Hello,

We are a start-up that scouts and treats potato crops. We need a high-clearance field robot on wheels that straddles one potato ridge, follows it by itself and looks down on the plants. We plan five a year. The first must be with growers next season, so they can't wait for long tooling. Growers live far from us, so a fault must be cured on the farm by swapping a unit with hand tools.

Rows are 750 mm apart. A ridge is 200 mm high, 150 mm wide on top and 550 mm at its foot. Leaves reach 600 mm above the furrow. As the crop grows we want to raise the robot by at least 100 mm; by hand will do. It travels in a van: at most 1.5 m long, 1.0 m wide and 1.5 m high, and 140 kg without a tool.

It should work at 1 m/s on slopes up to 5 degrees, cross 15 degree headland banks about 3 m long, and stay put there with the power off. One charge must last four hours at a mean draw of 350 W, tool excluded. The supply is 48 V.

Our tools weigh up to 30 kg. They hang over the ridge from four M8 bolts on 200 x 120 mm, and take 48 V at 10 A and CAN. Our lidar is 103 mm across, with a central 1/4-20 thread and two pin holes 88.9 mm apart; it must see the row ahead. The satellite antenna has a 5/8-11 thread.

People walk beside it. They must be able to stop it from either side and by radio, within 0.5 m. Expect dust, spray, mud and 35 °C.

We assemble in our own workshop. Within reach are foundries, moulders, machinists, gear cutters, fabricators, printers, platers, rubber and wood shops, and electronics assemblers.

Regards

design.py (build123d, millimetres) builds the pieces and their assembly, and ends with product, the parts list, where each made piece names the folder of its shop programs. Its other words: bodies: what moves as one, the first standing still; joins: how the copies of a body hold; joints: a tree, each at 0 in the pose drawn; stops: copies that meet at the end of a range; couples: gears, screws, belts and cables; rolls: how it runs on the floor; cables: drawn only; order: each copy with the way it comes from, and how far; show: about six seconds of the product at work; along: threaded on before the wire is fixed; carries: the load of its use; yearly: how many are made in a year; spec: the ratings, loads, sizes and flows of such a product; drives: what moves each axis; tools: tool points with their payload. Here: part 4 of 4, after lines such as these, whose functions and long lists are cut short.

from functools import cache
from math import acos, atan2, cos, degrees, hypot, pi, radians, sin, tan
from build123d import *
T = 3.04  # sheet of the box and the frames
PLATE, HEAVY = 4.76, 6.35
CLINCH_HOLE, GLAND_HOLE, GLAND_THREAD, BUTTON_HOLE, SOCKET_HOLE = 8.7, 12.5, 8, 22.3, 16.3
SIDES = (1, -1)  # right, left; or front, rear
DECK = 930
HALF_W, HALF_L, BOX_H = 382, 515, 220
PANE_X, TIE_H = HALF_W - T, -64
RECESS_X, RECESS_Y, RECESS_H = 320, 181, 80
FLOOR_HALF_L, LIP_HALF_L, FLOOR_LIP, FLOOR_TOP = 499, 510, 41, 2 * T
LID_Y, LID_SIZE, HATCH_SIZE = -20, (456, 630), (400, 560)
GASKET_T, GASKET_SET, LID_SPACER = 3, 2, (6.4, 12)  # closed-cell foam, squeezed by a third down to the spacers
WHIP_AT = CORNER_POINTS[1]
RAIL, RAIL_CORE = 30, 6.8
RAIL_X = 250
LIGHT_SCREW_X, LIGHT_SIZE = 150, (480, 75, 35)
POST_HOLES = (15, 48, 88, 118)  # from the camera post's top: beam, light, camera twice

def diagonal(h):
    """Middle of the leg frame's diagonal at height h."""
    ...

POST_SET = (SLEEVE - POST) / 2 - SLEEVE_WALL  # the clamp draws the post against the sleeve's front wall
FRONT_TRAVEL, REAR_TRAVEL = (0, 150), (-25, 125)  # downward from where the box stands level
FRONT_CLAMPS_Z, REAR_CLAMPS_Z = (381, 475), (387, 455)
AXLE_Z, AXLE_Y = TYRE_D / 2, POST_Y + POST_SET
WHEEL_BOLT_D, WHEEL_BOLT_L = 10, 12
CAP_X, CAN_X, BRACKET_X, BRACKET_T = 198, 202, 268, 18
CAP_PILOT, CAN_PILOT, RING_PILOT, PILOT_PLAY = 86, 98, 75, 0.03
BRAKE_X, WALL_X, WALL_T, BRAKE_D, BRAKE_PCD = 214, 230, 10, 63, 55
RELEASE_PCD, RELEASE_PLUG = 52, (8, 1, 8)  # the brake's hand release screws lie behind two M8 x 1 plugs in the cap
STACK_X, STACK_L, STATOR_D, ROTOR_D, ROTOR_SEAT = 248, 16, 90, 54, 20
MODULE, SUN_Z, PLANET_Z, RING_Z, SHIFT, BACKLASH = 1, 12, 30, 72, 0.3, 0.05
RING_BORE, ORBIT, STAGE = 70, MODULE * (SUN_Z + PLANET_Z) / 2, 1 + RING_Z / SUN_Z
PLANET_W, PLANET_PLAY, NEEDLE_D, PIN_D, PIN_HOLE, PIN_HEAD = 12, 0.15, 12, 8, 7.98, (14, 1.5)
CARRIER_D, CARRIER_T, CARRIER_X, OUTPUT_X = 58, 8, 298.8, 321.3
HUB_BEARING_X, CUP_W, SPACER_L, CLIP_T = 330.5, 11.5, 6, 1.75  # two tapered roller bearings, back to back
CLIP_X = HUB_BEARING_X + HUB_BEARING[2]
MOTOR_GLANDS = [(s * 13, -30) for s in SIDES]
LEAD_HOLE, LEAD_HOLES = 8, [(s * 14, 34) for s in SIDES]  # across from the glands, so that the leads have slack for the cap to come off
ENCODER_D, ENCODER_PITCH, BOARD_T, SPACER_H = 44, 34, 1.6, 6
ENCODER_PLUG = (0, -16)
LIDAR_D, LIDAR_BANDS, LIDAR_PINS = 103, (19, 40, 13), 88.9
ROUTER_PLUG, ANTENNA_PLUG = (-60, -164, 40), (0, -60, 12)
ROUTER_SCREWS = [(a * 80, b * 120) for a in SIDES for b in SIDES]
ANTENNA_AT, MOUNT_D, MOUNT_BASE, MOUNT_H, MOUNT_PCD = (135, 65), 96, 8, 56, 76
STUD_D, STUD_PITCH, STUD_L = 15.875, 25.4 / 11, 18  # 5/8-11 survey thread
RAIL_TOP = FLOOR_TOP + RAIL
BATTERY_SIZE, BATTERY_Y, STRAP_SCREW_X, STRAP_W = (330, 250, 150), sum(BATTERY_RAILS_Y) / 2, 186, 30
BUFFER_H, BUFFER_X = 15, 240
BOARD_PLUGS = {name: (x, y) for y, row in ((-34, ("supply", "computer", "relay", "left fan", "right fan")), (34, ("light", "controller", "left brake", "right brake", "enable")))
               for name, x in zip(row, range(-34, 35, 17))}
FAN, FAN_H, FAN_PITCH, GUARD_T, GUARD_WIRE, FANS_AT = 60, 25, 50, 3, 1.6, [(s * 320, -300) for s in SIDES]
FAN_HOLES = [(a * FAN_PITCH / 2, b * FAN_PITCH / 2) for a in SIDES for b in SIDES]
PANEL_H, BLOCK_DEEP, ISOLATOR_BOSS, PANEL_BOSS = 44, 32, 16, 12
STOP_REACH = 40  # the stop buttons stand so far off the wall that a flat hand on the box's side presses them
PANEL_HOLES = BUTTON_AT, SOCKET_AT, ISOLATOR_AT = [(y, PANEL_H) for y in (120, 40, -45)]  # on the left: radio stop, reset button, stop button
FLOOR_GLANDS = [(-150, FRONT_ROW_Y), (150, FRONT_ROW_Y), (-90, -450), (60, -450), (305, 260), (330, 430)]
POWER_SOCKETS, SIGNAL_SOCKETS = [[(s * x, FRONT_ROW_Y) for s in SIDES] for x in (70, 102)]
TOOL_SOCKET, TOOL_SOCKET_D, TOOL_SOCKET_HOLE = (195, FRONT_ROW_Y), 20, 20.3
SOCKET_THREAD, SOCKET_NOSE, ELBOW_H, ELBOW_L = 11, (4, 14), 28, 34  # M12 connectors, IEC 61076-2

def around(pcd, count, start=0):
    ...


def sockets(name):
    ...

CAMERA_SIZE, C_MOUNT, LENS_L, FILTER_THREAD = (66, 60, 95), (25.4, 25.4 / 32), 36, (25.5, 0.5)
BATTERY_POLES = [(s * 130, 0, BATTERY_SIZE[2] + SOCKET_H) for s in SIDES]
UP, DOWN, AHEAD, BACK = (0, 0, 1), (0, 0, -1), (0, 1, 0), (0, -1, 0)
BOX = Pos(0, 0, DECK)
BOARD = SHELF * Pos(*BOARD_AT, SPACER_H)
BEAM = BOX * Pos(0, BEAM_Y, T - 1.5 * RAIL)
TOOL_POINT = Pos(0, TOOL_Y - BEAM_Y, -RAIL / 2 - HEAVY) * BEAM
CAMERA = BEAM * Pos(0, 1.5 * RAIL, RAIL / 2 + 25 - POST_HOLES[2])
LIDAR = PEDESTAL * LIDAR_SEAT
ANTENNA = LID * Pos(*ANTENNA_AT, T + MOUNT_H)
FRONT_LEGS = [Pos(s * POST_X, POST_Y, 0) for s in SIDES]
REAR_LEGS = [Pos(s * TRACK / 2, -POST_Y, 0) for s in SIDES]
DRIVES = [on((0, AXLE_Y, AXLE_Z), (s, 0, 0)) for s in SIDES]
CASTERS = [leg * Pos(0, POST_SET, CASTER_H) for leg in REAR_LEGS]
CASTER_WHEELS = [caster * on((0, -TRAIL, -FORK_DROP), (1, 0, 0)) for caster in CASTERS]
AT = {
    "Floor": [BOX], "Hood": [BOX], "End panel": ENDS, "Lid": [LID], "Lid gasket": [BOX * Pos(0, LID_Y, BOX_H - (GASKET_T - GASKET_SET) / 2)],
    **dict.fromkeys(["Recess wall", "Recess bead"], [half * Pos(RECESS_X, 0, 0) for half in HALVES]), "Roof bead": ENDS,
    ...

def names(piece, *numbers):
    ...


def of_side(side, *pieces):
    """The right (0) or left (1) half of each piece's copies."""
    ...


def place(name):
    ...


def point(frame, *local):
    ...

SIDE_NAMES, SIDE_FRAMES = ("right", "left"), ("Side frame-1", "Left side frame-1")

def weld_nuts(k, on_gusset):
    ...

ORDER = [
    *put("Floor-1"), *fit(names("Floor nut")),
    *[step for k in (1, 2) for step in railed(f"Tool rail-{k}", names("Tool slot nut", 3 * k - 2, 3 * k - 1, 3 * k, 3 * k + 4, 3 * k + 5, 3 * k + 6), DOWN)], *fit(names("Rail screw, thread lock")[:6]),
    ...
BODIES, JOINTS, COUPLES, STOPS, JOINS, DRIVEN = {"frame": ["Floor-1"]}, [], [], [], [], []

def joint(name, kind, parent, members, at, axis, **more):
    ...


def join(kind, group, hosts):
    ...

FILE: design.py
for k, side in enumerate(SIDE_NAMES):
    n, mine = k + 1, lambda *pieces: of_side(k, *pieces)
    leg, rear_leg, wheel, rotor, carrier = (f"{side} {part}" for part in ("front leg", "rear leg", "wheel", "rotor", "carrier"))
    across, pins = [-1, 0, 0], mine("Planet pin")
    joint(leg, "slide", "frame", mine(
        "Front post", "Post foot", "Foot washer", "Foot screw", "Motor bracket", "Motor can", "End cap", "Stator", "Can O-ring", "Cap O-ring", "Motor bearing outer", "Wave washer", "Motor screw", "Cap screw",
        "Brake body", "Brake screw", "Encoder board", "Encoder spacer", "Encoder screw", "Motor gland", "Release plug", "Ring gear", "Output housing", "Gear screw", "Hub bearing outer", "Outer spacer", "Circlip", "Lip seal"),
        point(FRONT_LEGS[k], 0, POST_SET, FRONT_CLAMPS_Z[1]), list(DOWN), range=list(FRONT_TRAVEL), holds_by=[f"Nut bar-{n}", f"Front post-{n}"])
    joint(wheel, "hinge", leg, pins[3:] + mine(
        "Output shaft", "Pilot bearing outer", "Hub bearing inner", "Inner spacer", "Hub key", "Wheel hub", "Hub washer", "Hub screw, thread lock", "Wheel bolt", "Drive rim", "Drive tube", "Drive tyre"),
        point(DRIVES[k], 0, 0, CLIP_X + SPACER_L / 2), across)
    joint(carrier, "hinge", leg, pins[:3] + mine("First carrier", "Second sun", "Pilot bearing inner"), point(DRIVES[k], 0, 0, OUTPUT_X), across)
    joint(rotor, "hinge", leg, mine("Rotor shaft", "Rotor", "Input sun", "Magnet holder", "Encoder magnet", "Motor bearing inner", "Brake disc"), point(DRIVES[k], 0, 0, STACK_X), across)
    for m, (planet, bush) in enumerate(zip(mine("Planet"), mine("Needle bush"))):
        holder = (carrier, wheel)[m // 3]
        joint(f"{side} planet {m + 1}", "hinge", holder, [planet, bush], point(place(planet), 0, 0, PLANET_W / 2), across)
        COUPLES.append({"follows": f"{side} planet {m + 1}", "drive": holder, "ratio": -RING_Z / PLANET_Z, "between": [planet, f"Ring gear-{n}"], "planet": True})
    COUPLES += [{"follows": carrier, "drive": wheel, "ratio": STAGE, "between": [f"Second sun-{n}", mine("Planet")[3]], "planet": True},
                {"follows": rotor, "drive": carrier, "ratio": STAGE, "between": [f"Input sun-{n}", mine("Planet")[0]], "planet": True}]
    DRIVEN.append({"joint": wheel, "by": [f"Stator-{n}", f"Rotor-{n}"], "rated": 50, "peak": 100, "speed": 360, "brake": True})
    joint(rear_leg, "slide", "frame", mine("Rear post", "Caster plate", "Caster rib", "Caster bolt", "Caster nut", "Caster head"),
          point(REAR_LEGS[k], 0, POST_SET, REAR_CLAMPS_Z[1]), list(DOWN), range=list(REAR_TRAVEL), holds_by=[f"Nut bar-{n + 2}", f"Rear post-{n}"])
    joint(f"{side} swivel", "hinge", rear_leg, mine("Caster fork", "Caster axle", "Caster bearing inner"), point(CASTERS[k], 0, 0, -15), list(UP))
    joint(f"{side} caster wheel", "hinge", f"{side} swivel", mine("Caster rim", "Caster tyre", "Caster tube", "Caster bearing outer"), point(CASTER_WHEELS[k], 0, 0, 0), across)
    for name, piece, first, travel in ((leg, "Front post", 2 * k + 1, FRONT_TRAVEL), (rear_leg, "Rear post", 2 * k + 5, REAR_TRAVEL)):
        STOPS += [{"joint": name, "at": at, "between": [f"{piece}-{n}", f"Clamp bolt-{first + m}"]} for m, at in enumerate(travel)]
    join("weld", mine("Gusset", "Rear gusset", "Brace", "Collar"), mine("Front sleeve"))
    join("weld", mine("Brace"), mine("Strap"))
    join("weld", mine("Brace"), mine("Gusset", "Rear gusset")[::SIDES[k]])
    join("weld", mine("Rear sleeve", "Strap", "Knee plate", "Gusset", "Sill doubler", "Rear doubler"), [SIDE_FRAMES[k]])  # the rear sleeve's seam also takes the sill's flange, and fills its bend relief
    join("weld", mine("Rear gusset", "Rear doubler"), mine("Sill doubler", "Rear sleeve"))
    join("weld", mine("Diagonal bar"), mine("Gusset"))  # through its thickness and into the sleeve's corner; ground flush under the leg frame
    join("weld", weld_nuts(k, False), [SIDE_FRAMES[k]])  # the weld nuts' screws go in with thread lock
    join("weld", weld_nuts(k, True), mine("Gusset"))
    join("weld", mine("Knee plate", "Post foot", "Rear post", "Caster rib"), mine("Rear gusset", "Front post", "Caster plate", "Caster plate"))
    join("weld", mine("Caster rib"), mine("Rear post"))
    join("glue", mine("Stator"), mine("Motor can"))  # retaining compound
    join("press", mine("Rotor", "Motor bearing inner"), mine("Rotor shaft"))
    join("glue", mine("Encoder magnet", "Magnet holder", "Input sun", "Second sun"), mine("Magnet holder", "Rotor shaft", "Rotor shaft", "First carrier"))
    join("press", pins[:3], mine("First carrier"))
    join("press", mine("Pilot bearing inner"), mine("Second sun"))  # a push fit
    join("press", pins[3:] + mine("Pilot bearing outer", "Hub bearing inner"), mine("Output shaft"))
    join("press", mine("Needle bush"), mine("Planet"))
    join("press", mine("Hub bearing outer", "Lip seal"), mine("Output housing"))
    join("press", mine("Caster bearing outer"), mine("Caster rim"))
    join("snap", mine("Circlip"), mine("Output housing"))
    # The gears are greased for life. Flange sealant closes both faces of the ring gear and the hub washer's, thread sealant the gear screws; it is no join, and is left out
    join("press", mine("Panel nut"), mine("End panel"))
    join("press", mine("Recess nut"), mine("Recess wall"))
    join("glue", mine("Corner seal", "Corner pane", "Roof bead") + [("Front", "Rear")[k] + " name pane-1"], mine("End panel"))  # the riveted panes are bedded in sealant
    join("glue", mine("Recess bead"), mine("Recess wall"))
# The box keeps out dust and spray, and breathes through its filters. The hood's skirt laps 21 mm down over the floor's lips; screws through the skin get thread sealant
join("glue", names("Roof bead") + names("Recess bead"), ["Hood-1"])
join("glue", names("Nut bar pad"), names("Nut bar"))  # the clamp bolts go in with anti-seize paste, and are tightened to 18 N m
join("press", names("Floor nut"), ["Floor-1"])
join("press", names("Hood nut"), ["Hood-1"])
join("press", names("Lid nut"), ["Lid-1"])
join("glue", names("Lidar pin"), ["Pedestal-1"])
join("press", ["Isolator knob-1"], ["Isolator switch-1"])
join("press", names("Tube plug"), names("Front sleeve") + names("Rear sleeve"))
join("glue", names("Middle pane") + names("Front side pane") + names("Rear side pane"), ["Hood-1"])  # on a 2 mm bed of elastic MS polymer, which lets them grow in the sun; drawn without that gap
join("glue", ["Light window-1"], ["Light bar-1"])
join("glue", names("Battery pad"), ["Battery tray-1"])
join("tie", ["Cable tie-1", "Long cable tie-1"], ["Leg frame A-1", "Leg frame B-1"])


def thread(d, pitch, start, end, male=False):
    return {"male": male, "d": d, "pitch": pitch, "from": list(start), "to": list(end)}


def made(folder, material, finish):
    return {"folder": folder.lower().replace(" ", "_"), "material": material, "finish": finish}


def all_made(material, finish, *pieces):
    return {piece: made(piece, material, finish) for piece in pieces}


def bought(name, finish, material, grams, *threads, **more):
    return {"bought": name, "finish": finish, "material": material, "grams": grams, **({"threads": list(threads)} if threads else {}), **more}


def standard(name, *pieces):
    return {piece: {"bought": name, "finish": "stainless steel"} for piece in pieces}


ALU_SHEET, ALU, STAINLESS, GEAR_STEEL, SHAFT_STEEL = "aluminium 5052-H32", "aluminium 6061-T6", "stainless steel 304", "case-hardening steel 16MnCr5", "alloy steel 42CrMo4"
RAIL_ALLOY, PANE, FOAM = "aluminium 6063-T6", "PET", "foam"  # closed-cell EPDM
MOTOR = "frameless brushless motor 48 V 400 W 3000 rpm 1.3 N m, with Hall sensors and thermistor"
BRAKE, WHEEL = "spring-applied brake 24 V 9 W 1.5 N m, with hand release screws", "wheel 4.00-8 AS with tube, on steel rim 2.50 x 8 with four sprung cone seats"
CASTER, SCANNER = "swivel caster with pneumatic wheel 200 x 50, plate 135 x 110", "3D lidar, 16 beams, PoE 8 W"
EYE, LAMP, DISH = "colour camera with C mount, PoE 4 W", "LED light bar 24 V 30 W", "multi-band satellite antenna 5 V, 5/8-11"
RADIO_STOP, DARK, RUBBER = "radio stop receiver 24 V 2 W, two channels", "#17181a plastic", "#35322e rubber"
GLAND = bought("cable gland M12x1.5 for 3 to 7 mm, IP68", "nickel", "brass CW617N", 14, thread(12, 1.5, (0, 0, 0), (0, 0, -GLAND_THREAD), True))
PANEL_THREAD = thread(22, 1.5, (0, 0, 0), (0, 0, -PANEL_BOSS), True)
SOCKET_THREADS = thread(16, 1.5, (0, 0, 0), (0, 0, -SOCKET_THREAD), True), thread(12, 1, *[(0, 0, z) for z in SOCKET_NOSE], True)
PLUG_THREAD = thread(12, 1, (0, 0, SOCKET_NOSE[0] + 1), (0, 0, SOCKET_NOSE[1]))
TAPER = "tapered roller bearing 32005 X, 25 x 47 x 15"
PIECES = {
    **all_made(ALU_SHEET, "aluminium", "Floor", "Hood", "End panel", "Battery tray", "Battery strap", "Electronics plate", "Power plate", "Tool plate"),
    **all_made(ALU_SHEET, "#26262a paint", "Lid", "Recess wall"), **all_made(FOAM, "black rubber", "Lid gasket", "Battery pad", "Corner seal"),
    **all_made(PANE, "#d2763a plastic", "Corner pane"), **all_made(PANE, DARK, "Middle pane"),
    "Front name pane": made("Name pane", PANE, "#b4b6c0 plastic"), "Rear name pane": made("Name pane", PANE, "#241a1c plastic"),
    "Front side pane": made("Side pane", PANE, "#8a5c22 plastic"), "Rear side pane": made("Side pane", PANE, DARK),
    **all_made(RAIL_ALLOY, "aluminium", "Roof rail", "Cross rail", "Tool rail", "Floor rail", "Tool beam", "Camera post"),
    **all_made(STAINLESS, "stainless steel", "Side frame", "Left side frame", "Leg frame A", "Leg frame B", "Lashing eye", "Front sleeve", "Rear sleeve", "Front post", "Rear post", "Nut bar",
               "Gusset", "Rear gusset", "Brace", "Strap", "Collar", "Knee plate", "Post foot", "Caster plate", "Caster rib", "Hub washer", "Sill doubler", "Rear doubler",
               "Flange bar", "Diagonal bar", "Rear diagonal bar"),
    **all_made(ALU, "aluminium", "Motor bracket", "Motor can", "End cap", "Magnet holder"), **all_made(ALU, "#2a2a2c anodised aluminium", "Output housing", "Antenna mount"),
    **all_made(GEAR_STEEL, "steel", "Input sun", "Second sun", "Planet", "Planet pin"),
    **all_made(SHAFT_STEEL, "steel", "Rotor shaft", "First carrier", "Output shaft", "Inner spacer", "Outer spacer"), **all_made(SHAFT_STEEL, "#6b6965 nickel", "Ring gear"), **all_made(SHAFT_STEEL, "nickel", "Wheel hub"),
    **all_made("ASA", "#efe9d0 plastic", "Pedestal"), **all_made("FR4", "green", "Encoder board", "Distribution board"),
    "Stator": bought(MOTOR, "copper", "electrical steel M270-35A", 560), "Rotor": bought(MOTOR, "steel", "steel C45", 250),
    "Brake body": bought(BRAKE, "blackened steel", "steel C45", 300, *[thread(3, 0.5, (*p, 0), (*p, 7)) for p in around(ENCODER_PITCH, 2)]), "Brake disc": bought(BRAKE, "steel", "steel C45", 40),
    "Drive rim": bought(WHEEL, "#c9ccd2 paint", "steel DC01", 1900), "Drive tube": bought(WHEEL, "black rubber", "rubber", 350), "Drive tyre": bought(WHEEL, RUBBER, "rubber NR", 2500),
    "Wheel bolt": bought("wheel bolt M10x1.5 x 12 with 60 degree cone, class 10.9, zinc flake, with thread-locking patch", "zinc steel", "bolt steel 23MnB4", 30,  # tightened to 55 N m
                         thread(WHEEL_BOLT_D, 1.5, (0, 0, 0), (0, 0, -WHEEL_BOLT_L), True)),
    "Caster head": bought(CASTER, "zinc steel", "steel DC01", 800), "Caster fork": bought(CASTER, "zinc steel", "steel DC01", 1150), "Caster axle": bought(CASTER, "zinc steel", "steel C45", 200),
    "Caster rim": bought(CASTER, "zinc steel", "steel DC01", 550), "Caster tyre": bought(CASTER, RUBBER, "rubber NR", 580), "Caster tube": bought(CASTER, "black rubber", "rubber", 110),
    "Caster bearing inner": bought(CASTER, "steel", "bearing steel 100Cr6", 20), "Caster bearing outer": bought(CASTER, "steel", "bearing steel 100Cr6", 48),
    "Lidar base": bought(SCANNER, "aluminium", ALU, 420, thread(6.35, 1.27, (0, 0, 0), (0, 0, 9))), "Lidar window": bought(SCANNER, "#1d4f8c plastic", "PC", 280),
    "Lidar cap": bought(SCANNER, "aluminium", ALU, 130), "Lidar plug": bought(SCANNER, DARK, "PA6", 20),
    "Router": bought("outdoor radio router, PoE 12 W", "#eceaee plastic", "ASA", 1300, *[thread(4, 0.7, (*p, 0), (*p, 8)) for p in ROUTER_SCREWS]),
    "Antenna base": bought(DISH, "#3a3c44 paint", ALU, 350, thread(STUD_D, STUD_PITCH, (0, 0, 0), (0, 0, STUD_L + 3))), "Antenna dome": bought(DISH, "#d8d9e2 plastic", "ASA", 150),
    "Whip antenna": bought("whip antenna 433 MHz with bulkhead foot", DARK, "brass C360", 20, thread(6, 1, (0, 0, 0), (0, 0, -9), True)),
    "Camera": bought(EYE, "#17181a paint", ALU, 520, *[thread(6, 1, (0, 0, POST_HOLES[2] - 25 - d), (0, 11, POST_HOLES[2] - 25 - d)) for d in POST_HOLES[2:]],
                     thread(*C_MOUNT, (0, CAMERA_SIZE[1] / 2, -CAMERA_SIZE[2]), (0, CAMERA_SIZE[1] / 2, 5 - CAMERA_SIZE[2]))),
    "Camera lens": bought("C-mount lens 8 mm", "#17181a paint", ALU, 70, thread(*C_MOUNT, (0, 0, 0), (0, 0, -4), True), thread(*FILTER_THREAD, (0, 0, LENS_L), (0, 0, LENS_L - 3))),
    "Lens filter": bought("protective filter M25.5 x 0.5", "aluminium", ALU, 8, thread(*FILTER_THREAD, (0, 0, 0), (0, 0, -2.5), True)),
    "Light bar": bought(LAMP, "#17181a paint", ALU, 1200, *[thread(6, 1, (s * LIGHT_SCREW_X, 0, 0), (s * LIGHT_SCREW_X, 0, -11)) for s in SIDES],
                        thread(6, 1, (0, RAIL / 2, RAIL - POST_HOLES[1]), (0, RAIL / 2 - 11, RAIL - POST_HOLES[1]))), "Light window": bought(LAMP, "#e8e8e0 plastic", "PC", 95),
    "Battery": bought("LiFePO4 battery 48 V 40 Ah with BMS protection, thermistor and two handles", "#20304a plastic", "ABS V0", 20000),
    "Computer": bought("fanless computer with graphics processor and CAN, 24 V 60 W", "#303236 paint", ALU, 3600),
    "Ethernet switch": bought("gigabit PoE switch 12 V 6 W", "#2c4a78 paint", "steel DC01", 400),
    "Satellite receiver": bought("RTK satellite receiver with inertial unit, 12 V 3 W", "#a02820 paint", ALU, 280),
    "Converter 24 V": bought("DC converter 48 V to 24 V 200 W, fused", "aluminium", ALU, 800), "Converter 12 V": bought("DC converter 48 V to 12 V 60 W, fused", "aluminium", ALU, 380),
    "Safety relay": bought("two-channel safety relay with contacts delayed 1 s, 24 V 3 W", "#e6c81e plastic", "PC V0", 330),
    "Motor controller": bought("two-channel brushless motor controller 60 V 2 x 30 A, CAN, logic 24 V 5 W, with ramped and torque-limited quick stop, brake and contactor outputs", "#1c1c1e paint", ALU, 650),
    "Contactor": bought("DC contactor 48 V 80 A with mirror contact, coil 24 V 3 W with suppressor", DARK, "PA6-GF30 V0", 260), "Main fuse": bought("fuse 40 A 58 V in holder", DARK, "PA6-GF30 V0", 70),
    "Charge fuse": bought("fuse 15 A 58 V in holder", DARK, "PA6-GF30 V0", 70), "Tool fuse": bought("fuse 15 A 58 V in holder", DARK, "PA6-GF30 V0", 70),
    "Auxiliary fuse": bought("fuse 10 A 58 V in holder with two outlets", DARK, "PA6-GF30 V0", 70),
    "Minus busbar": bought("covered busbar 100 A, five studs", DARK, "PA6-GF30 V0", 110), "Precharge resistor": bought("aluminium-housed resistor 47 ohm, pulse proof", "#b89a3c anodised aluminium", ALU, 45),
    "Filter guard": bought("filter guard 60 with mat, IP54", DARK, "PA6", 14),
    "Power socket": bought("bulkhead socket M12 L-coded, 5-pole 63 V 16 A, IP67", "nickel", "brass CW617N", 26, *SOCKET_THREADS),
    "Signal socket": bought("bulkhead socket M12 A-coded, 12-pole 30 V, IP67", "nickel", "brass CW617N", 24, *SOCKET_THREADS),
    "Tool socket": bought("bulkhead socket M23, 6-pole 630 V 28 A, IP67, with cap", "nickel", "brass CW617N", 75, thread(TOOL_SOCKET_D, 1.5, (0, 0, 0), (0, 0, -SOCKET_THREAD), True)),
    "Tool socket nut": bought("lock nut M20x1.5", "nickel", "brass CW617N", 6, thread(TOOL_SOCKET_D, 1.5, (0, 0, 0), (0, 0, 4))),
    "Power plug": bought("angled plug M12 L-coded, 5-pole 63 V 16 A, IP67", DARK, "PA6 V0", 22, PLUG_THREAD), "Signal plug": bought("angled plug M12 A-coded, 12-pole 30 V, IP67", DARK, "PA6 V0", 20, PLUG_THREAD),
    "Socket nut": bought("lock nut M16x1.5", "nickel", "brass CW617N", 4, thread(16, 1.5, (0, 0, 0), (0, 0, 3.5))),
    "Release plug": bought("sealing screw plug DIN 906 M8x1", "stainless steel", STAINLESS, 2.5, thread(*RELEASE_PLUG[:2], (0, 0, 0), (0, 0, RELEASE_PLUG[2]), True)),
    "Roof bead": bought("MS polymer seam sealant", "#3a3a3c rubber", "rubber", 10), "Recess bead": bought("MS polymer seam sealant", "#3a3a3c rubber", "rubber", 8),
    "Nut bar pad": bought("self-adhesive EPDM sponge pad 28 x 40 x 20", "black rubber", FOAM, 3),
    **dict.fromkeys(["Clamp washer", "Foot washer"], bought("wedge-locking washer pair M8", "stainless steel", STAINLESS, 1.3)),
    "Frame nut": bought("square weld nut DIN 928 M5", "stainless steel", STAINLESS, 2, thread(5, 0.8, (0, 0, 0), (0, 0, 4.2))),
    "Hub bearing inner": bought(TAPER, "steel", "bearing steel 100Cr6", 80), "Hub bearing outer": bought(TAPER, "steel", "bearing steel 100Cr6", 35),
    "Filter fan": bought("axial fan 60 x 25, 24 V 2 W", DARK, "PBT-GF30", 60, *[thread(4, 0.7, (*p, 0), (*p, FAN_H)) for p in FAN_HOLES]),
    "Finger guard": bought("wire finger guard for fan 60", "chrome", "steel C10C", 10),
    "Stop button": bought("emergency stop mushroom button 22 mm", "#9c1c18 plastic", "PA6", 35, PANEL_THREAD),
    "Stop contact block": bought("contact block 2 NC 24 V 3 A in sealed case, IP67", DARK, "PA6 V0", 60, PANEL_THREAD, thread(22, 1.5, (0, 0, STOP_REACH), (0, 0, STOP_REACH - PANEL_BOSS - 1))),
    "Isolator knob": bought("push-on isolator handle", DARK, "PA6", 12), **dict.fromkeys(["Isolator nut", "Ring nut"], bought("panel nut M22x1.5", DARK, "PA6", 3, thread(22, 1.5, (0, 0, 0), (0, 0, 5)))),
    "Charging socket": bought("charging socket 2-pole 60 V 20 A, touch-proof, with cap", DARK, "PA6 V0", 30, PANEL_THREAD),
    "Reset button": bought("push button 22 mm, 1 NO 24 V 1 A, IP67", DARK, "PA6 V0", 25, PANEL_THREAD),
    "Isolator switch": bought("battery isolator switch 60 V 63 A", "#808080 plastic", "PA6 V0", 130, thread(22, 1.5, (0, 0, 0), (0, 0, ISOLATOR_BOSS), True)),
    "Radio stop": bought(RADIO_STOP, "#dcb93c plastic", "PC", 260, PANEL_THREAD), "Radio stop cap": bought(RADIO_STOP, "#d8601e plastic", "PC", 30),
    "Rubber mount": bought("rubber buffer 20 x 15, M6 stud and thread", "black rubber", "rubber NR", 14, thread(6, 1, (0, 0, 0), (0, 0, -7), True), thread(6, 1, (0, 0, BUFFER_H), (0, 0, BUFFER_H - 7))),
    "Motor gland": GLAND, "Floor gland": GLAND, "Gland nut": bought("gland lock nut M12x1.5", "nickel", "brass CW617N", 3, thread(12, 1.5, (0, 0, 0), (0, 0, 3.5))),
    "Tube plug": bought("tube plug 40 x 40", "#9a9a9a plastic", "LDPE", 7),
    "Cable tie": bought("cable tie 4.8 x 140", DARK, "PA6", 1, flexible=True), "Long cable tie": bought("cable tie 4.8 x 200", DARK, "PA6", 2, flexible=True),
    "Needle bush": bought("needle bearing HK0812", "steel", "bearing steel 100Cr6", 3), "Wave washer": bought("wave spring washer 23 x 27.6 for bearing 6902", "steel", "spring steel", 1, flexible=True),
    "Circlip": bought("spiral retaining ring without lugs, for groove DIN 472 47 x 1.75", "blackened steel", "spring steel", 7, flexible=True),
    "Lip seal": bought("shaft seal 40 x 52 x 7 with dust lip", "black rubber", "rubber NBR", 12), "Hub key": bought("key DIN 6885 A 8 x 7 x 22", "steel", "steel C45", 8),
    **dict.fromkeys(["Encoder spacer", "Board spacer"], bought("spacer 3.2 x 6 x 6", "aluminium", ALU, 0.4)),
    "Lid spacer": bought("spacer 6.4 x 12 x 2", "stainless steel", STAINLESS, 1.3),
    "Beam washer": bought("heavy washer DIN 7349 M6", "stainless steel", STAINLESS, 4.6), "Pedestal sleeve": bought("flanged compression limiter M6 x 8", "stainless steel", STAINLESS, 2),
    "Lidar screw": bought("countersunk socket screw 1/4-20 x 1", "stainless steel", STAINLESS, 7, thread(6.35, 1.27, (0, 0, -5), (0, 0, -25.4), True)),
    **{f"{where} slot nut": bought("slot nut M6 for slot 8", "zinc steel", "steel C10C", 7, thread(6, 1, (0, 0, -0.7), (0, 0, -6.5))) for where in ("Roof", "Tool", "Floor", "Beam")},
    **{f"{kind} bearing {ring}": {"bought": f"BEARING {size}"} for kind, size in (("Motor", 6902), ("Pilot", 686)) for ring in ("inner", "outer")},
    "Can O-ring": {"bought": f"ORING {CAN_PILOT - 3}x1.5"}, "Cap O-ring": {"bought": f"ORING {CAP_PILOT - 3}x1.5"},
    "Encoder magnet": bought("disc magnet 6 x 2.5, NdFeB N35H, diametrically magnetised", "nickel", "NdFeB", 0.5),
    "Pane rivet": {"bought": "RIVET 4x6", "finish": "aluminium"},
    **standard("CLINCH M6", "Panel nut", "Floor nut", "Recess nut", "Hood nut", "Lid nut"),
    **standard("ISO7380 M6x12", "Ear screw", "Tab screw", "Sill screw", "Recess screw", "Lid screw", "Strap screw", "Tool plate screw, thread lock"),
    **standard("ISO7380 M6x10", "Roof screw, thread lock", "Rail screw, thread lock", "Plate screw, thread lock"),
    **standard("ISO7380 M6x16", "Side screw", "Pedestal screw", "Mount screw"), **standard("ISO7380 M6x20", "Flange screw"), **standard("ISO7380 M6x40", "Beam screw"),
    **standard("ISO7380 M5x12", "Frame screw"), **standard("ISO7380 M5x16", "Eye screw"), **standard("ISO7380 M5x10", "Diagonal screw, thread lock"),
    **standard("ISO7380 M5x8", "Sleeve screw, thread lock"), **standard("ISO7380 M8x20", "Clamp bolt"), **standard("ISO7380 M4x12", "Fan screw, thread lock"), **standard("TAPPING 4.2x13", "Boss screw"),
    **standard("ISO7380 M4x8", "Unit screw", "Floor screw, thread lock", "Router screw", "Guard screw, thread lock"), **standard("ISO7380 M3x12", "Encoder screw", "Board screw"),
    **standard("ISO4762 M8x25", "Foot screw"), **standard("ISO4762 M4x16", "Motor screw"), **standard("ISO4762 M5x60", "Gear screw"), **standard("ISO4762 M3x25", "Brake screw"),
    **standard("ISO10642 M8x20", "Hub screw, thread lock"), **standard("ISO10642 M3x12", "Cap screw"), **standard("ISO4017 M10x22", "Caster bolt"), **standard("ISO7040 M10", "Caster nut"),
    **standard("ISO4762 M6x10", "Corner screw"), **standard("ISO4035 M6", "Whip nut"), **standard("ISO2338 4x10", "Lidar pin")}


# ---------------------------------------------------------------- wiring

def cable(d, finish, frame, *corners, radius=None, bodies=("frame",)):
    """A cable through corners in a frame, bent at 4 d or as given for it or a corner. With two bodies, the second carries its last two corners."""
    points = [(frame * Pos(*c[:3])).position for c in corners]
    legs = [b - a for a, b in zip(points, points[1:])]
    cuts = [0, *[(c[3] if len(c) > 3 else radius or 4 * d) * tan(radians(a.get_angle(b)) / 2) for a, b, c in zip(legs, legs[1:], corners[1:])], 0]
    room = [min(1, leg.length / (a + b or 1)) for leg, a, b in zip(legs, cuts, cuts[1:])]
    cuts = [cut * min(a, b) for cut, a, b in zip(cuts, [1, *room], [*room, 1])]
    through = []
    for k, leg in enumerate(legs):
        way = leg.normalized()
        for at, corner in ((points[k] + way * cuts[k], k), (points[k + 1] - way * cuts[k + 1], k + 1)):
            if not through or (at - Vector(through[-1][1])).length > 0.5:
                through.append([bodies[-1] if corner >= len(points) - 2 else bodies[0], [round(v, 2) for v in at], [round(v, 4) for v in way]])
    return {"d": d, "finish": finish, "through": through}


def in_box(d, finish, *corners, **more):
    return cable(d, finish, BOX, *corners, **more)


def socket(unit, k, copy=0, by=0):
    """Two cables on one socket lie by so much off its middle."""
    return point(BOX.inverse() * AT[unit][copy] * Pos(0, by, 0), *sockets(unit)[k])


def plug(name):
    return point(BOX.inverse() * BOARD, *BOARD_PLUGS[name], BOARD_T + 8)


def pole(side, turned_by=0):
    """A lug on the battery's plus (1) or minus (-1) pole, and the way that its cable leaves."""
    x, y, h = BATTERY_POLES[side < 0]
    return [(x + side * r * cos(radians(turned_by)), BATTERY_Y + y + r * sin(radians(turned_by)), RAIL_TOP + T + GASKET_SET + h - 4) for r in (11, 85)]


def rise(at, level):
    return [tuple(at), (at[0], at[1], level)]


def bridge(start, end, level, *via):
    """Up from a socket, along at one level, and down to another."""
    return [*rise(start, level), *[(x, y, level) for x, y in via], *rise(end, level)[::-1]]


def lane(side, x):
    """Past the battery, from the rear to the front."""
    return [(side * x, BATTERY_Y - 150), (side * x, BATTERY_Y + 140)]


def to_gland(k, level=-42):
    """From below, through a floor gland, into the box."""
    return [(*FLOOR_GLANDS[k], level, 22), (*FLOOR_GLANDS[k], FLOOR_TOP)]


def block(side, y, level, deep=BLOCK_DEEP):
    """From the back of a switch in the recess, up to a level."""
    back = RECESS_X - T - deep
    return [(side * back, y, PANEL_H), (side * (back - 20), y, PANEL_H), (side * (back - 20), y, level)]


def inside(at, by=0):
    """The back of a socket in the floor; two cables on it lie by so much off its middle."""
    return at[0], at[1] + by, T + SOCKET_THREAD


def motor_cable(k, feedback):
    """Power or feedback: from its plug, in a loop under the floor, through the tie, and in a bow to the drive's cap.
    The loop holds 200 mm of slack, which slides through the tie when the leg is let down."""
    s, (x, y), tie_y = SIDES[k], (POWER_SOCKETS, SIGNAL_SOCKETS)[feedback][k], HALF_L - HEAVY - (4.5 if feedback else 12.5)
    cap_y, cap_h = AXLE_Y - MOTOR_GLANDS[feedback][0], AXLE_Z + MOTOR_GLANDS[0][1] - DECK
    level, back, middle, hang = T - ELBOW_H, 325 - 15 * feedback, s * (16 - 10 * feedback), 150 + 9 * feedback
    bend = abs(x - middle) / 2
    return in_box(7, GREY, (x, y - ELBOW_L, level), (x, back, level, bend), (middle, back, level, bend), (middle, tie_y - 20, level, 28),
                  (s * diagonal(TIE_H + 20), tie_y, TIE_H + 20, 26), (s * diagonal(TIE_H - 30), tie_y, TIE_H - 30),
                  (s * hang, tie_y, -440), (s * (hang - 20), cap_y, cap_h + 80), (s * (hang - 10), cap_y, cap_h, 30), (s * (CAP_X + 5), cap_y, cap_h),
                  radius=45, bodies=("frame", f"{SIDE_NAMES[k]} front leg"))


def drive_leads(k):
    """Inside a drive: three phases and the brake from one gland, the Hall sensors and the encoder from the other.
    They are crimped to the cables' cores on the bench, and lie in a half turn under the cap, so that it comes off by a hand's width."""
    s, leg, gland_end = SIDES[k], (f"{SIDE_NAMES[k]} front leg",), CAP_X + 5
    (u, v), (a, b), ring = MOTOR_GLANDS[0], LEAD_HOLES[0], STACK_X - 7
    lead = lambda d, finish, hand, *corners: cable(d, finish, DRIVES[k], *[(-hand * s * x, y, z) for x, y, z in corners], bodies=leg)
    half_turn = lambda x, y, z: [(u + x, v + y, gland_end), (u + x, v + y, z), (35 + x, -15, z), (35 + x, 15, z)]
    to_stator = lambda x, y: [*half_turn(x, y, BRAKE_X - 2.5 + y), (a + x, b + y, BRAKE_X - 2.5 + y), (a + x, b + y, ring)]
    return [*[lead(2, colour, 1, *to_stator(*core)) for colour, core in zip((BLACK, RED, BLUE), around(2.6, 3))],
            lead(1.6, BLACK, 1, *half_turn(-2, 2, BRAKE_X - 6), (14, 23, BRAKE_X - 6), (14, 23, BRAKE_X)),
            lead(2.4, GREY, -1, *to_stator(0, 0)),
            lead(1.6, GREY, -1, (u, v + 2, gland_end), (u, v + 2, BRAKE_X - 4.5), (-u - 6, v + 2, BRAKE_X - 4.5), (-u - 6, v - 6, BRAKE_X - 4.5), (0, v - 6, BRAKE_X - 3), (0, ENCODER_PLUG[1] - 2, BRAKE_X - 4.5))]


# Rails
#   48 V, 40 A: battery plus, main fuse, isolator, both contactors in series, motor controller, battery minus (6 mm2).
#   48 V, 10 A: from behind the isolator (6 mm2) to the auxiliary fuse, a core of 1.5 mm2 to each converter, and one from each to the minus busbar.
#   48 V, 15 A: from behind both contactors (6 mm2) to the tool fuse, tool socket, minus busbar (2.5 mm2). The socket has CAN too, which starts a tool only after the precharge.
#   Charging, 10 A: socket, charge fuse, main fuse, battery, minus busbar; it works with the isolator off.
#   24 V, 8 A: converter, distribution board; from its fuses the computer 2.5 A, light 1.3 A, safety relay with its contactors 0.5 A, the controller's logic 0.2 A, fans 0.1 A each, brakes 0.4 A each.
#   12 V, 5 A: converter, Ethernet switch (PoE for lidar, camera and router), satellite receiver (5 V up the coax to its antenna).
# Each motor: one controller channel, 10 A rated and 20 A for seconds (16 A rms in a phase); power cable 3 x 1 mm2 with a pair for the brake, plugged in under the floor.
# Each brake is released only while the safety relay gives it plus AND the controller's brake output turns its transistor on. That output is on only while
# both motors hold torque: it is off while the controller starts, after any trip or loss of CAN, and when parked.
# The brakes give 73 N m a wheel. The casters take no side force, so 165 kg on 15 degrees asks 64 N m of one wheel, 50 degrees off the fall line.
# The controller tests each brake with 65 N m before it first drives off.
# Every change of speed, the quick stop too, is ramped at 1.8 m/s2, and both motors together brake with 100 N m at most; their peak torque is only for climbing.
# The ramp is 0.18 g, where the casters lift at 0.5 g on the level, and at 0.22 g down 15 degrees with the legs let down. The speed is capped at 1 m/s, from which it stops in 0.6 s and 0.28 m.
# On more than 5 degrees of slope, read by the inertial unit, the speed is held to 0.6 m/s; then even the brakes alone, after a loss of power, only make the casters hop.
# On the distribution board the brakes' headers are Micro-Fit and the relay contact's is JST XA, so that none of their plugs goes on a JST VH header with permanent 24 V.
# Its unfused inlet is the only Mega-Fit: the converter's plug fits no outlet, and no load's plug gets past its fuse.
# Hall sensors, thermistor and encoder: the feedback cable to the controller, which feeds them 5 V and hangs on the computer's CAN.
# Both stop buttons and the radio stop are two-channel inputs of the safety relay. It trips the controller's quick stop at once, and drops both contactors
# and the brakes' plus after 1 s, when the ramp has ended. The reset button closes it again, but only while both contactors' mirror contacts show them open.
# Precharge: the first contactor closes with the relay, and 47 ohm across the second charges the controller with 1.1 A.
# The second one's coil is fed from the relay through the controller, which closes it at 95% of the battery's voltage, after 0.3 s.
# The left fan blows in; the right one is turned over, and blows out. The air crosses the electronics plate between them.
RED, BLUE, BLACK, GREY, PALE = "#b3201a rubber", "#2040a0 rubber", "black rubber", "#a9abb3 rubber", "#d6d4da rubber"
ROOF, REAR = BOX_H + RAIL, -HALF_L - 10
BUTTON_Y, SOCKET_Y, ISOLATOR_Y = (y for y, _ in PANEL_HOLES)
CHANNELS = [(8, 7), (1, 2)]  # the controller's power and feedback sockets, right and left
SUPPLY = [
    in_box(6, RED, *pole(1, -30), *bridge((205, -20, 0), socket("Main fuse", 0), 146)[1:]),
    in_box(6, RED, *rise(socket("Main fuse", 1, by=2.5), 124), *block(1, ISOLATOR_Y + 14, 124)[::-1]),
    in_box(6, RED, *block(1, ISOLATOR_Y, 104), (236, -10, 104), (236, 280, 104), *rise(socket("Contactor", 3), 104)[::-1]),
    in_box(6, RED, *bridge(socket("Contactor", 0), socket("Contactor", 3, 1, -2), 104)),
    in_box(6, RED, *bridge(socket("Contactor", 0, 1, -2), socket("Motor controller", 9, by=2.5), 104)),
    *[in_box(2.5, RED, *bridge(socket("Contactor", 3 * k, 1, 3.5), socket("Precharge resistor", k), 96)) for k in (0, 1)],
    in_box(6, BLACK, *pole(-1, 30), *bridge((-205, 245, 0), socket("Motor controller", 0), 104, (-110, 262))[1:]),
    in_box(6, BLACK, *pole(-1, -30), *bridge((-205, -30, 0), socket("Minus busbar", 0), 150, (-90, -40))[1:]),
    in_box(6, RED, *block(1, ISOLATOR_Y - 14, 130), (250, -235, 130), *rise(socket("Auxiliary fuse", 2), 130)[::-1]),
    in_box(3, RED, *bridge(socket("Auxiliary fuse", 0), socket("Converter 12 V", 3), 116, (64, -222))),
    in_box(3, RED, *bridge(socket("Auxiliary fuse", 1), socket("Converter 24 V", 2), 122, (150, -252), (56, -226), (56, -32), (-178, -32), lane(-1, 178)[1])),
    in_box(3, BLACK, *bridge(socket("Minus busbar", 1), socket("Converter 24 V", 1), 116, (-60, -40), *lane(-1, 186))),
    in_box(3, BLACK, *bridge(socket("Minus busbar", 2), socket("Converter 12 V", 0), 112)),
    in_box(3.5, RED, *block(1, SOCKET_Y - 4, 158), (220, -110, 158), *rise(socket("Charge fuse", 1), 158)[::-1]),
    in_box(3.5, RED, *bridge(socket("Charge fuse", 0), socket("Main fuse", 1, by=-3), 110)),
    in_box(3.5, BLACK, *block(1, SOCKET_Y + 4, 166), (250, -50, 166), *rise(socket("Minus busbar", 3), 166)[::-1]),
    in_box(6, RED, *bridge(socket("Motor controller", 9, by=-3.5), socket("Tool fuse", 0), 140, (110, 262), *lane(1, 184)[::-1], (-21, -150))),
    in_box(3.5, RED, *bridge(socket("Tool fuse", 1), inside(TOOL_SOCKET, -4), 132, (60, -140), *lane(1, 178), (140, 262))),
    in_box(3.5, BLACK, *bridge(socket("Minus busbar", 4), inside(TOOL_SOCKET, 4), 114, (60, -40), *lane(1, 178), (232, 262), (232, 410))),
    in_box(6, BLACK, *bridge(socket("Converter 24 V", 0), plug("supply"), 104, *lane(-1, 222)[::-1])),
    in_box(5, BLACK, *bridge(socket("Computer", 0), plug("computer"), 168)),
    in_box(4, BLACK, *bridge(socket("Converter 12 V", 1), socket("Ethernet switch", 1), 126)),
    in_box(4, BLACK, *bridge(socket("Converter 12 V", 2), socket("Satellite receiver", 1), 134)),
    *[in_box(6, GREY, *bridge(socket("Motor controller", channel[feedback]), inside(at[k], 1.5), 92 + 8 * feedback)) for k, channel in enumerate(CHANNELS) for feedback, at in enumerate((POWER_SOCKETS, SIGNAL_SOCKETS))],
    *[in_box(3, BLACK, *bridge((x - s * (FAN / 2 - 1), y, FLOOR_TOP + FAN_H), plug(f"{side} fan"), 148, (s * 240, -222), (s * 60 - 60, -222))) for (x, y), s, side in zip(FANS_AT, SIDES, SIDE_NAMES)]]

CONTROL = [
    in_box(5, BLUE, *bridge(socket("Computer", 3), socket("Ethernet switch", 2), 168)),
    in_box(4, BLACK, *bridge(socket("Computer", 2), socket("Satellite receiver", 0), 176)),
    in_box(5, BLUE, *bridge(socket("Computer", 1), socket("Motor controller", 3, by=-2.5), 176, (-232, -190), lane(-1, 232)[1])),
    in_box(4, BLUE, *bridge(socket("Motor controller", 3, by=2.5), inside(TOOL_SOCKET), 150)),
    in_box(4, BLACK, *bridge(socket("Safety relay", 0), plug("relay"), 174)),
    in_box(4, BLACK, *bridge(socket("Safety relay", 1), plug("enable"), 180)),
    in_box(4, BLACK, *bridge(plug("controller"), socket("Motor controller", 4), 142, *lane(-1, 212), (-110, 262))),  # logic plus and minus, and the brake output
    in_box(4, BLACK, *rise(socket("Safety relay", 2), 186), (-200, -30, 186), *block(-1, -ISOLATOR_Y, 186, PANEL_BOSS - T)[::-1]),
    in_box(4, BLACK, *rise(socket("Safety relay", 3), 192), *block(-1, -SOCKET_Y, 192)[::-1]),
    in_box(4, BLACK, *rise(socket("Safety relay", 4), 198), *block(-1, -BUTTON_Y - 4, 198, PANEL_BOSS - T)[::-1]),
    in_box(4, BLACK, *bridge(socket("Safety relay", 5), socket("Motor controller", 5), 184, *lane(1, 216))),  # quick stop, and the feed for the second coil
    in_box(4, BLACK, *bridge(socket("Safety relay", 6), socket("Contactor", 1), 176, *lane(1, 224))),
    in_box(4, BLACK, *bridge(socket("Motor controller", 6), socket("Contactor", 1, 1), 122)),
    in_box(4, BLACK, *bridge(socket("Safety relay", 7), socket("Contactor", 2, 0, -2.5), 176, *lane(1, 232))),  # both mirror contacts in series
    in_box(4, BLACK, *bridge(socket("Contactor", 2, 0, 2.5), socket("Contactor", 2, 1), 114)),
    in_box(4, BLACK, *rise(socket("Safety relay", 8), 184), (244, 40, 184), *block(1, BUTTON_Y, 184, PANEL_BOSS - T)[::-1]),
    *[in_box(3, BLACK, *bridge(plug(f"{side} brake"), inside(at, -4), 88 + 4 * s, *lane(-1, 192 - 4 * s), (-130, 420))) for s, side, at in zip(SIDES, SIDE_NAMES, POWER_SOCKETS)]]
SENSORS = [
    in_box(6, PALE, point(BOX.inverse() * AT["Router"][0], *ROUTER_PLUG), (-150, -290, ROOF + 14), (-112, -430, ROOF + 8), (-98, REAR - 14, ROOF - 18), (-92, REAR - 4, 90), (-90, REAR, -42), *to_gland(2),
           (*FLOOR_GLANDS[2], 184), *rise(socket("Ethernet switch", 3), 184)[::-1], radius=36),
    in_box(5, PALE, point(BOX.inverse() * ANTENNA, *ANTENNA_PLUG), (ANTENNA_AT[0], LID_Y + ANTENNA_AT[1] + ANTENNA_PLUG[1], ROOF), (RAIL_X - 26, -90, ROOF + 4), (RAIL_X - 24, -400, ROOF + 4), (RAIL_X - 24, REAR - 12, ROOF - 14), (140, REAR, 20), (78, REAR, -42),
           *to_gland(3), (*FLOOR_GLANDS[3], 146), *rise(socket("Satellite receiver", 2), 146)[::-1], radius=28),
    in_box(6, BLACK, point(BOX.inverse() * LIDAR, 0, -LIDAR_D / 2 - 26, 9), (0, 318, ROOF + 78), (60, 260, ROOF + 10), (RAIL_X + 30, 165, ROOF + 10), (HALF_W + 14, 140, BOX_H + 4), (HALF_W + 30, 230, -20), (HALF_W + 8, 262, -160),
           (*FLOOR_GLANDS[4], -130), (*FLOOR_GLANDS[4], 160), (300, -300, 160), *rise(socket("Ethernet switch", 4), 160)[::-1], radius=45),
    in_box(3.5, BLACK, (HALF_W + 14, *WHIP_AT), (HALF_W + 52, WHIP_AT[0], WHIP_AT[1] - 4), (HALF_W + 30, WHIP_AT[0], 60), (HALF_W + 58, WHIP_AT[0] - 6, 0), (HALF_W + 14, 460, -130), (HALF_W - 22, 440, -250), (*FLOOR_GLANDS[5], -170),
           (*FLOOR_GLANDS[5], 196), (-288, 400, 196), *block(-1, 4 - BUTTON_Y, 196, PANEL_BOSS - T)[::-1], radius=36),
    in_box(6, BLACK, point(BOX.inverse() * CAMERA, 0, 32, 26), point(BOX.inverse() * CAMERA, 0, 32, 66), (-140, 280, -42), *to_gland(0), (*FLOOR_GLANDS[0], 156), (-302, 260, 156), (-302, -430, 156), *rise(socket("Ethernet switch", 0), 156)[::-1], radius=36),
    in_box(6, BLACK, point(BOX.inverse() * BEAM, 200, RAIL / 2, -RAIL / 2 - 18), (200, 280, -75), *to_gland(1, -45), (*FLOOR_GLANDS[1], 134), (110, 262, 134), *[(x, y, 134) for x, y in lane(-1, 240)[::-1]], *rise(plug("light"), 134)[::-1], radius=36)]
CABLES = [*[motor_cable(k, feedback) for k in (0, 1) for feedback in (0, 1)], *drive_leads(0), *drive_leads(1), *SUPPLY, *CONTROL, *SENSORS]

product = {
    "name": "High-clearance agricultural field robot",
    "yearly": 5,
    "pieces": PIECES,
    "bodies": BODIES,
    "joins": JOINS,
    "joints": JOINTS,
    "stops": STOPS,
    "couples": COUPLES,
    "drives": DRIVEN,
    "rolls": {"along": [0, 1, 0], "wheels": [[f"{side} {part}", f"{tyre}-{k + 1}"] for k, side in enumerate(SIDE_NAMES) for part, tyre in (("wheel", "Drive tyre"), ("caster wheel", "Caster tyre"))]},
    "tools": [{"on": "Tool plate-1", "at": point(TOOL_POINT, 0, 0, 0), "payload_kg": 30}],
    "carries": [{"on": ["Tool plate-1"], "newtons": 300}],
    "cables": CABLES,
    "order": ORDER,
    "show": [{"light": True, "move": {"roll": 1600}, "seconds": 2.5, "steady": True}, {"move": {"right swivel": 180, "left swivel": -180}, "seconds": 0.8},
             {"move": {"roll": 0}, "seconds": 2.5, "steady": True}, {"move": {"right swivel": 0, "left swivel": 0}, "seconds": 0.8}],
    "spec": {"grams": 135000, "volts": 48, "watts": 350, "run_hours": 4, "use": "vehicle, outdoor"},
}
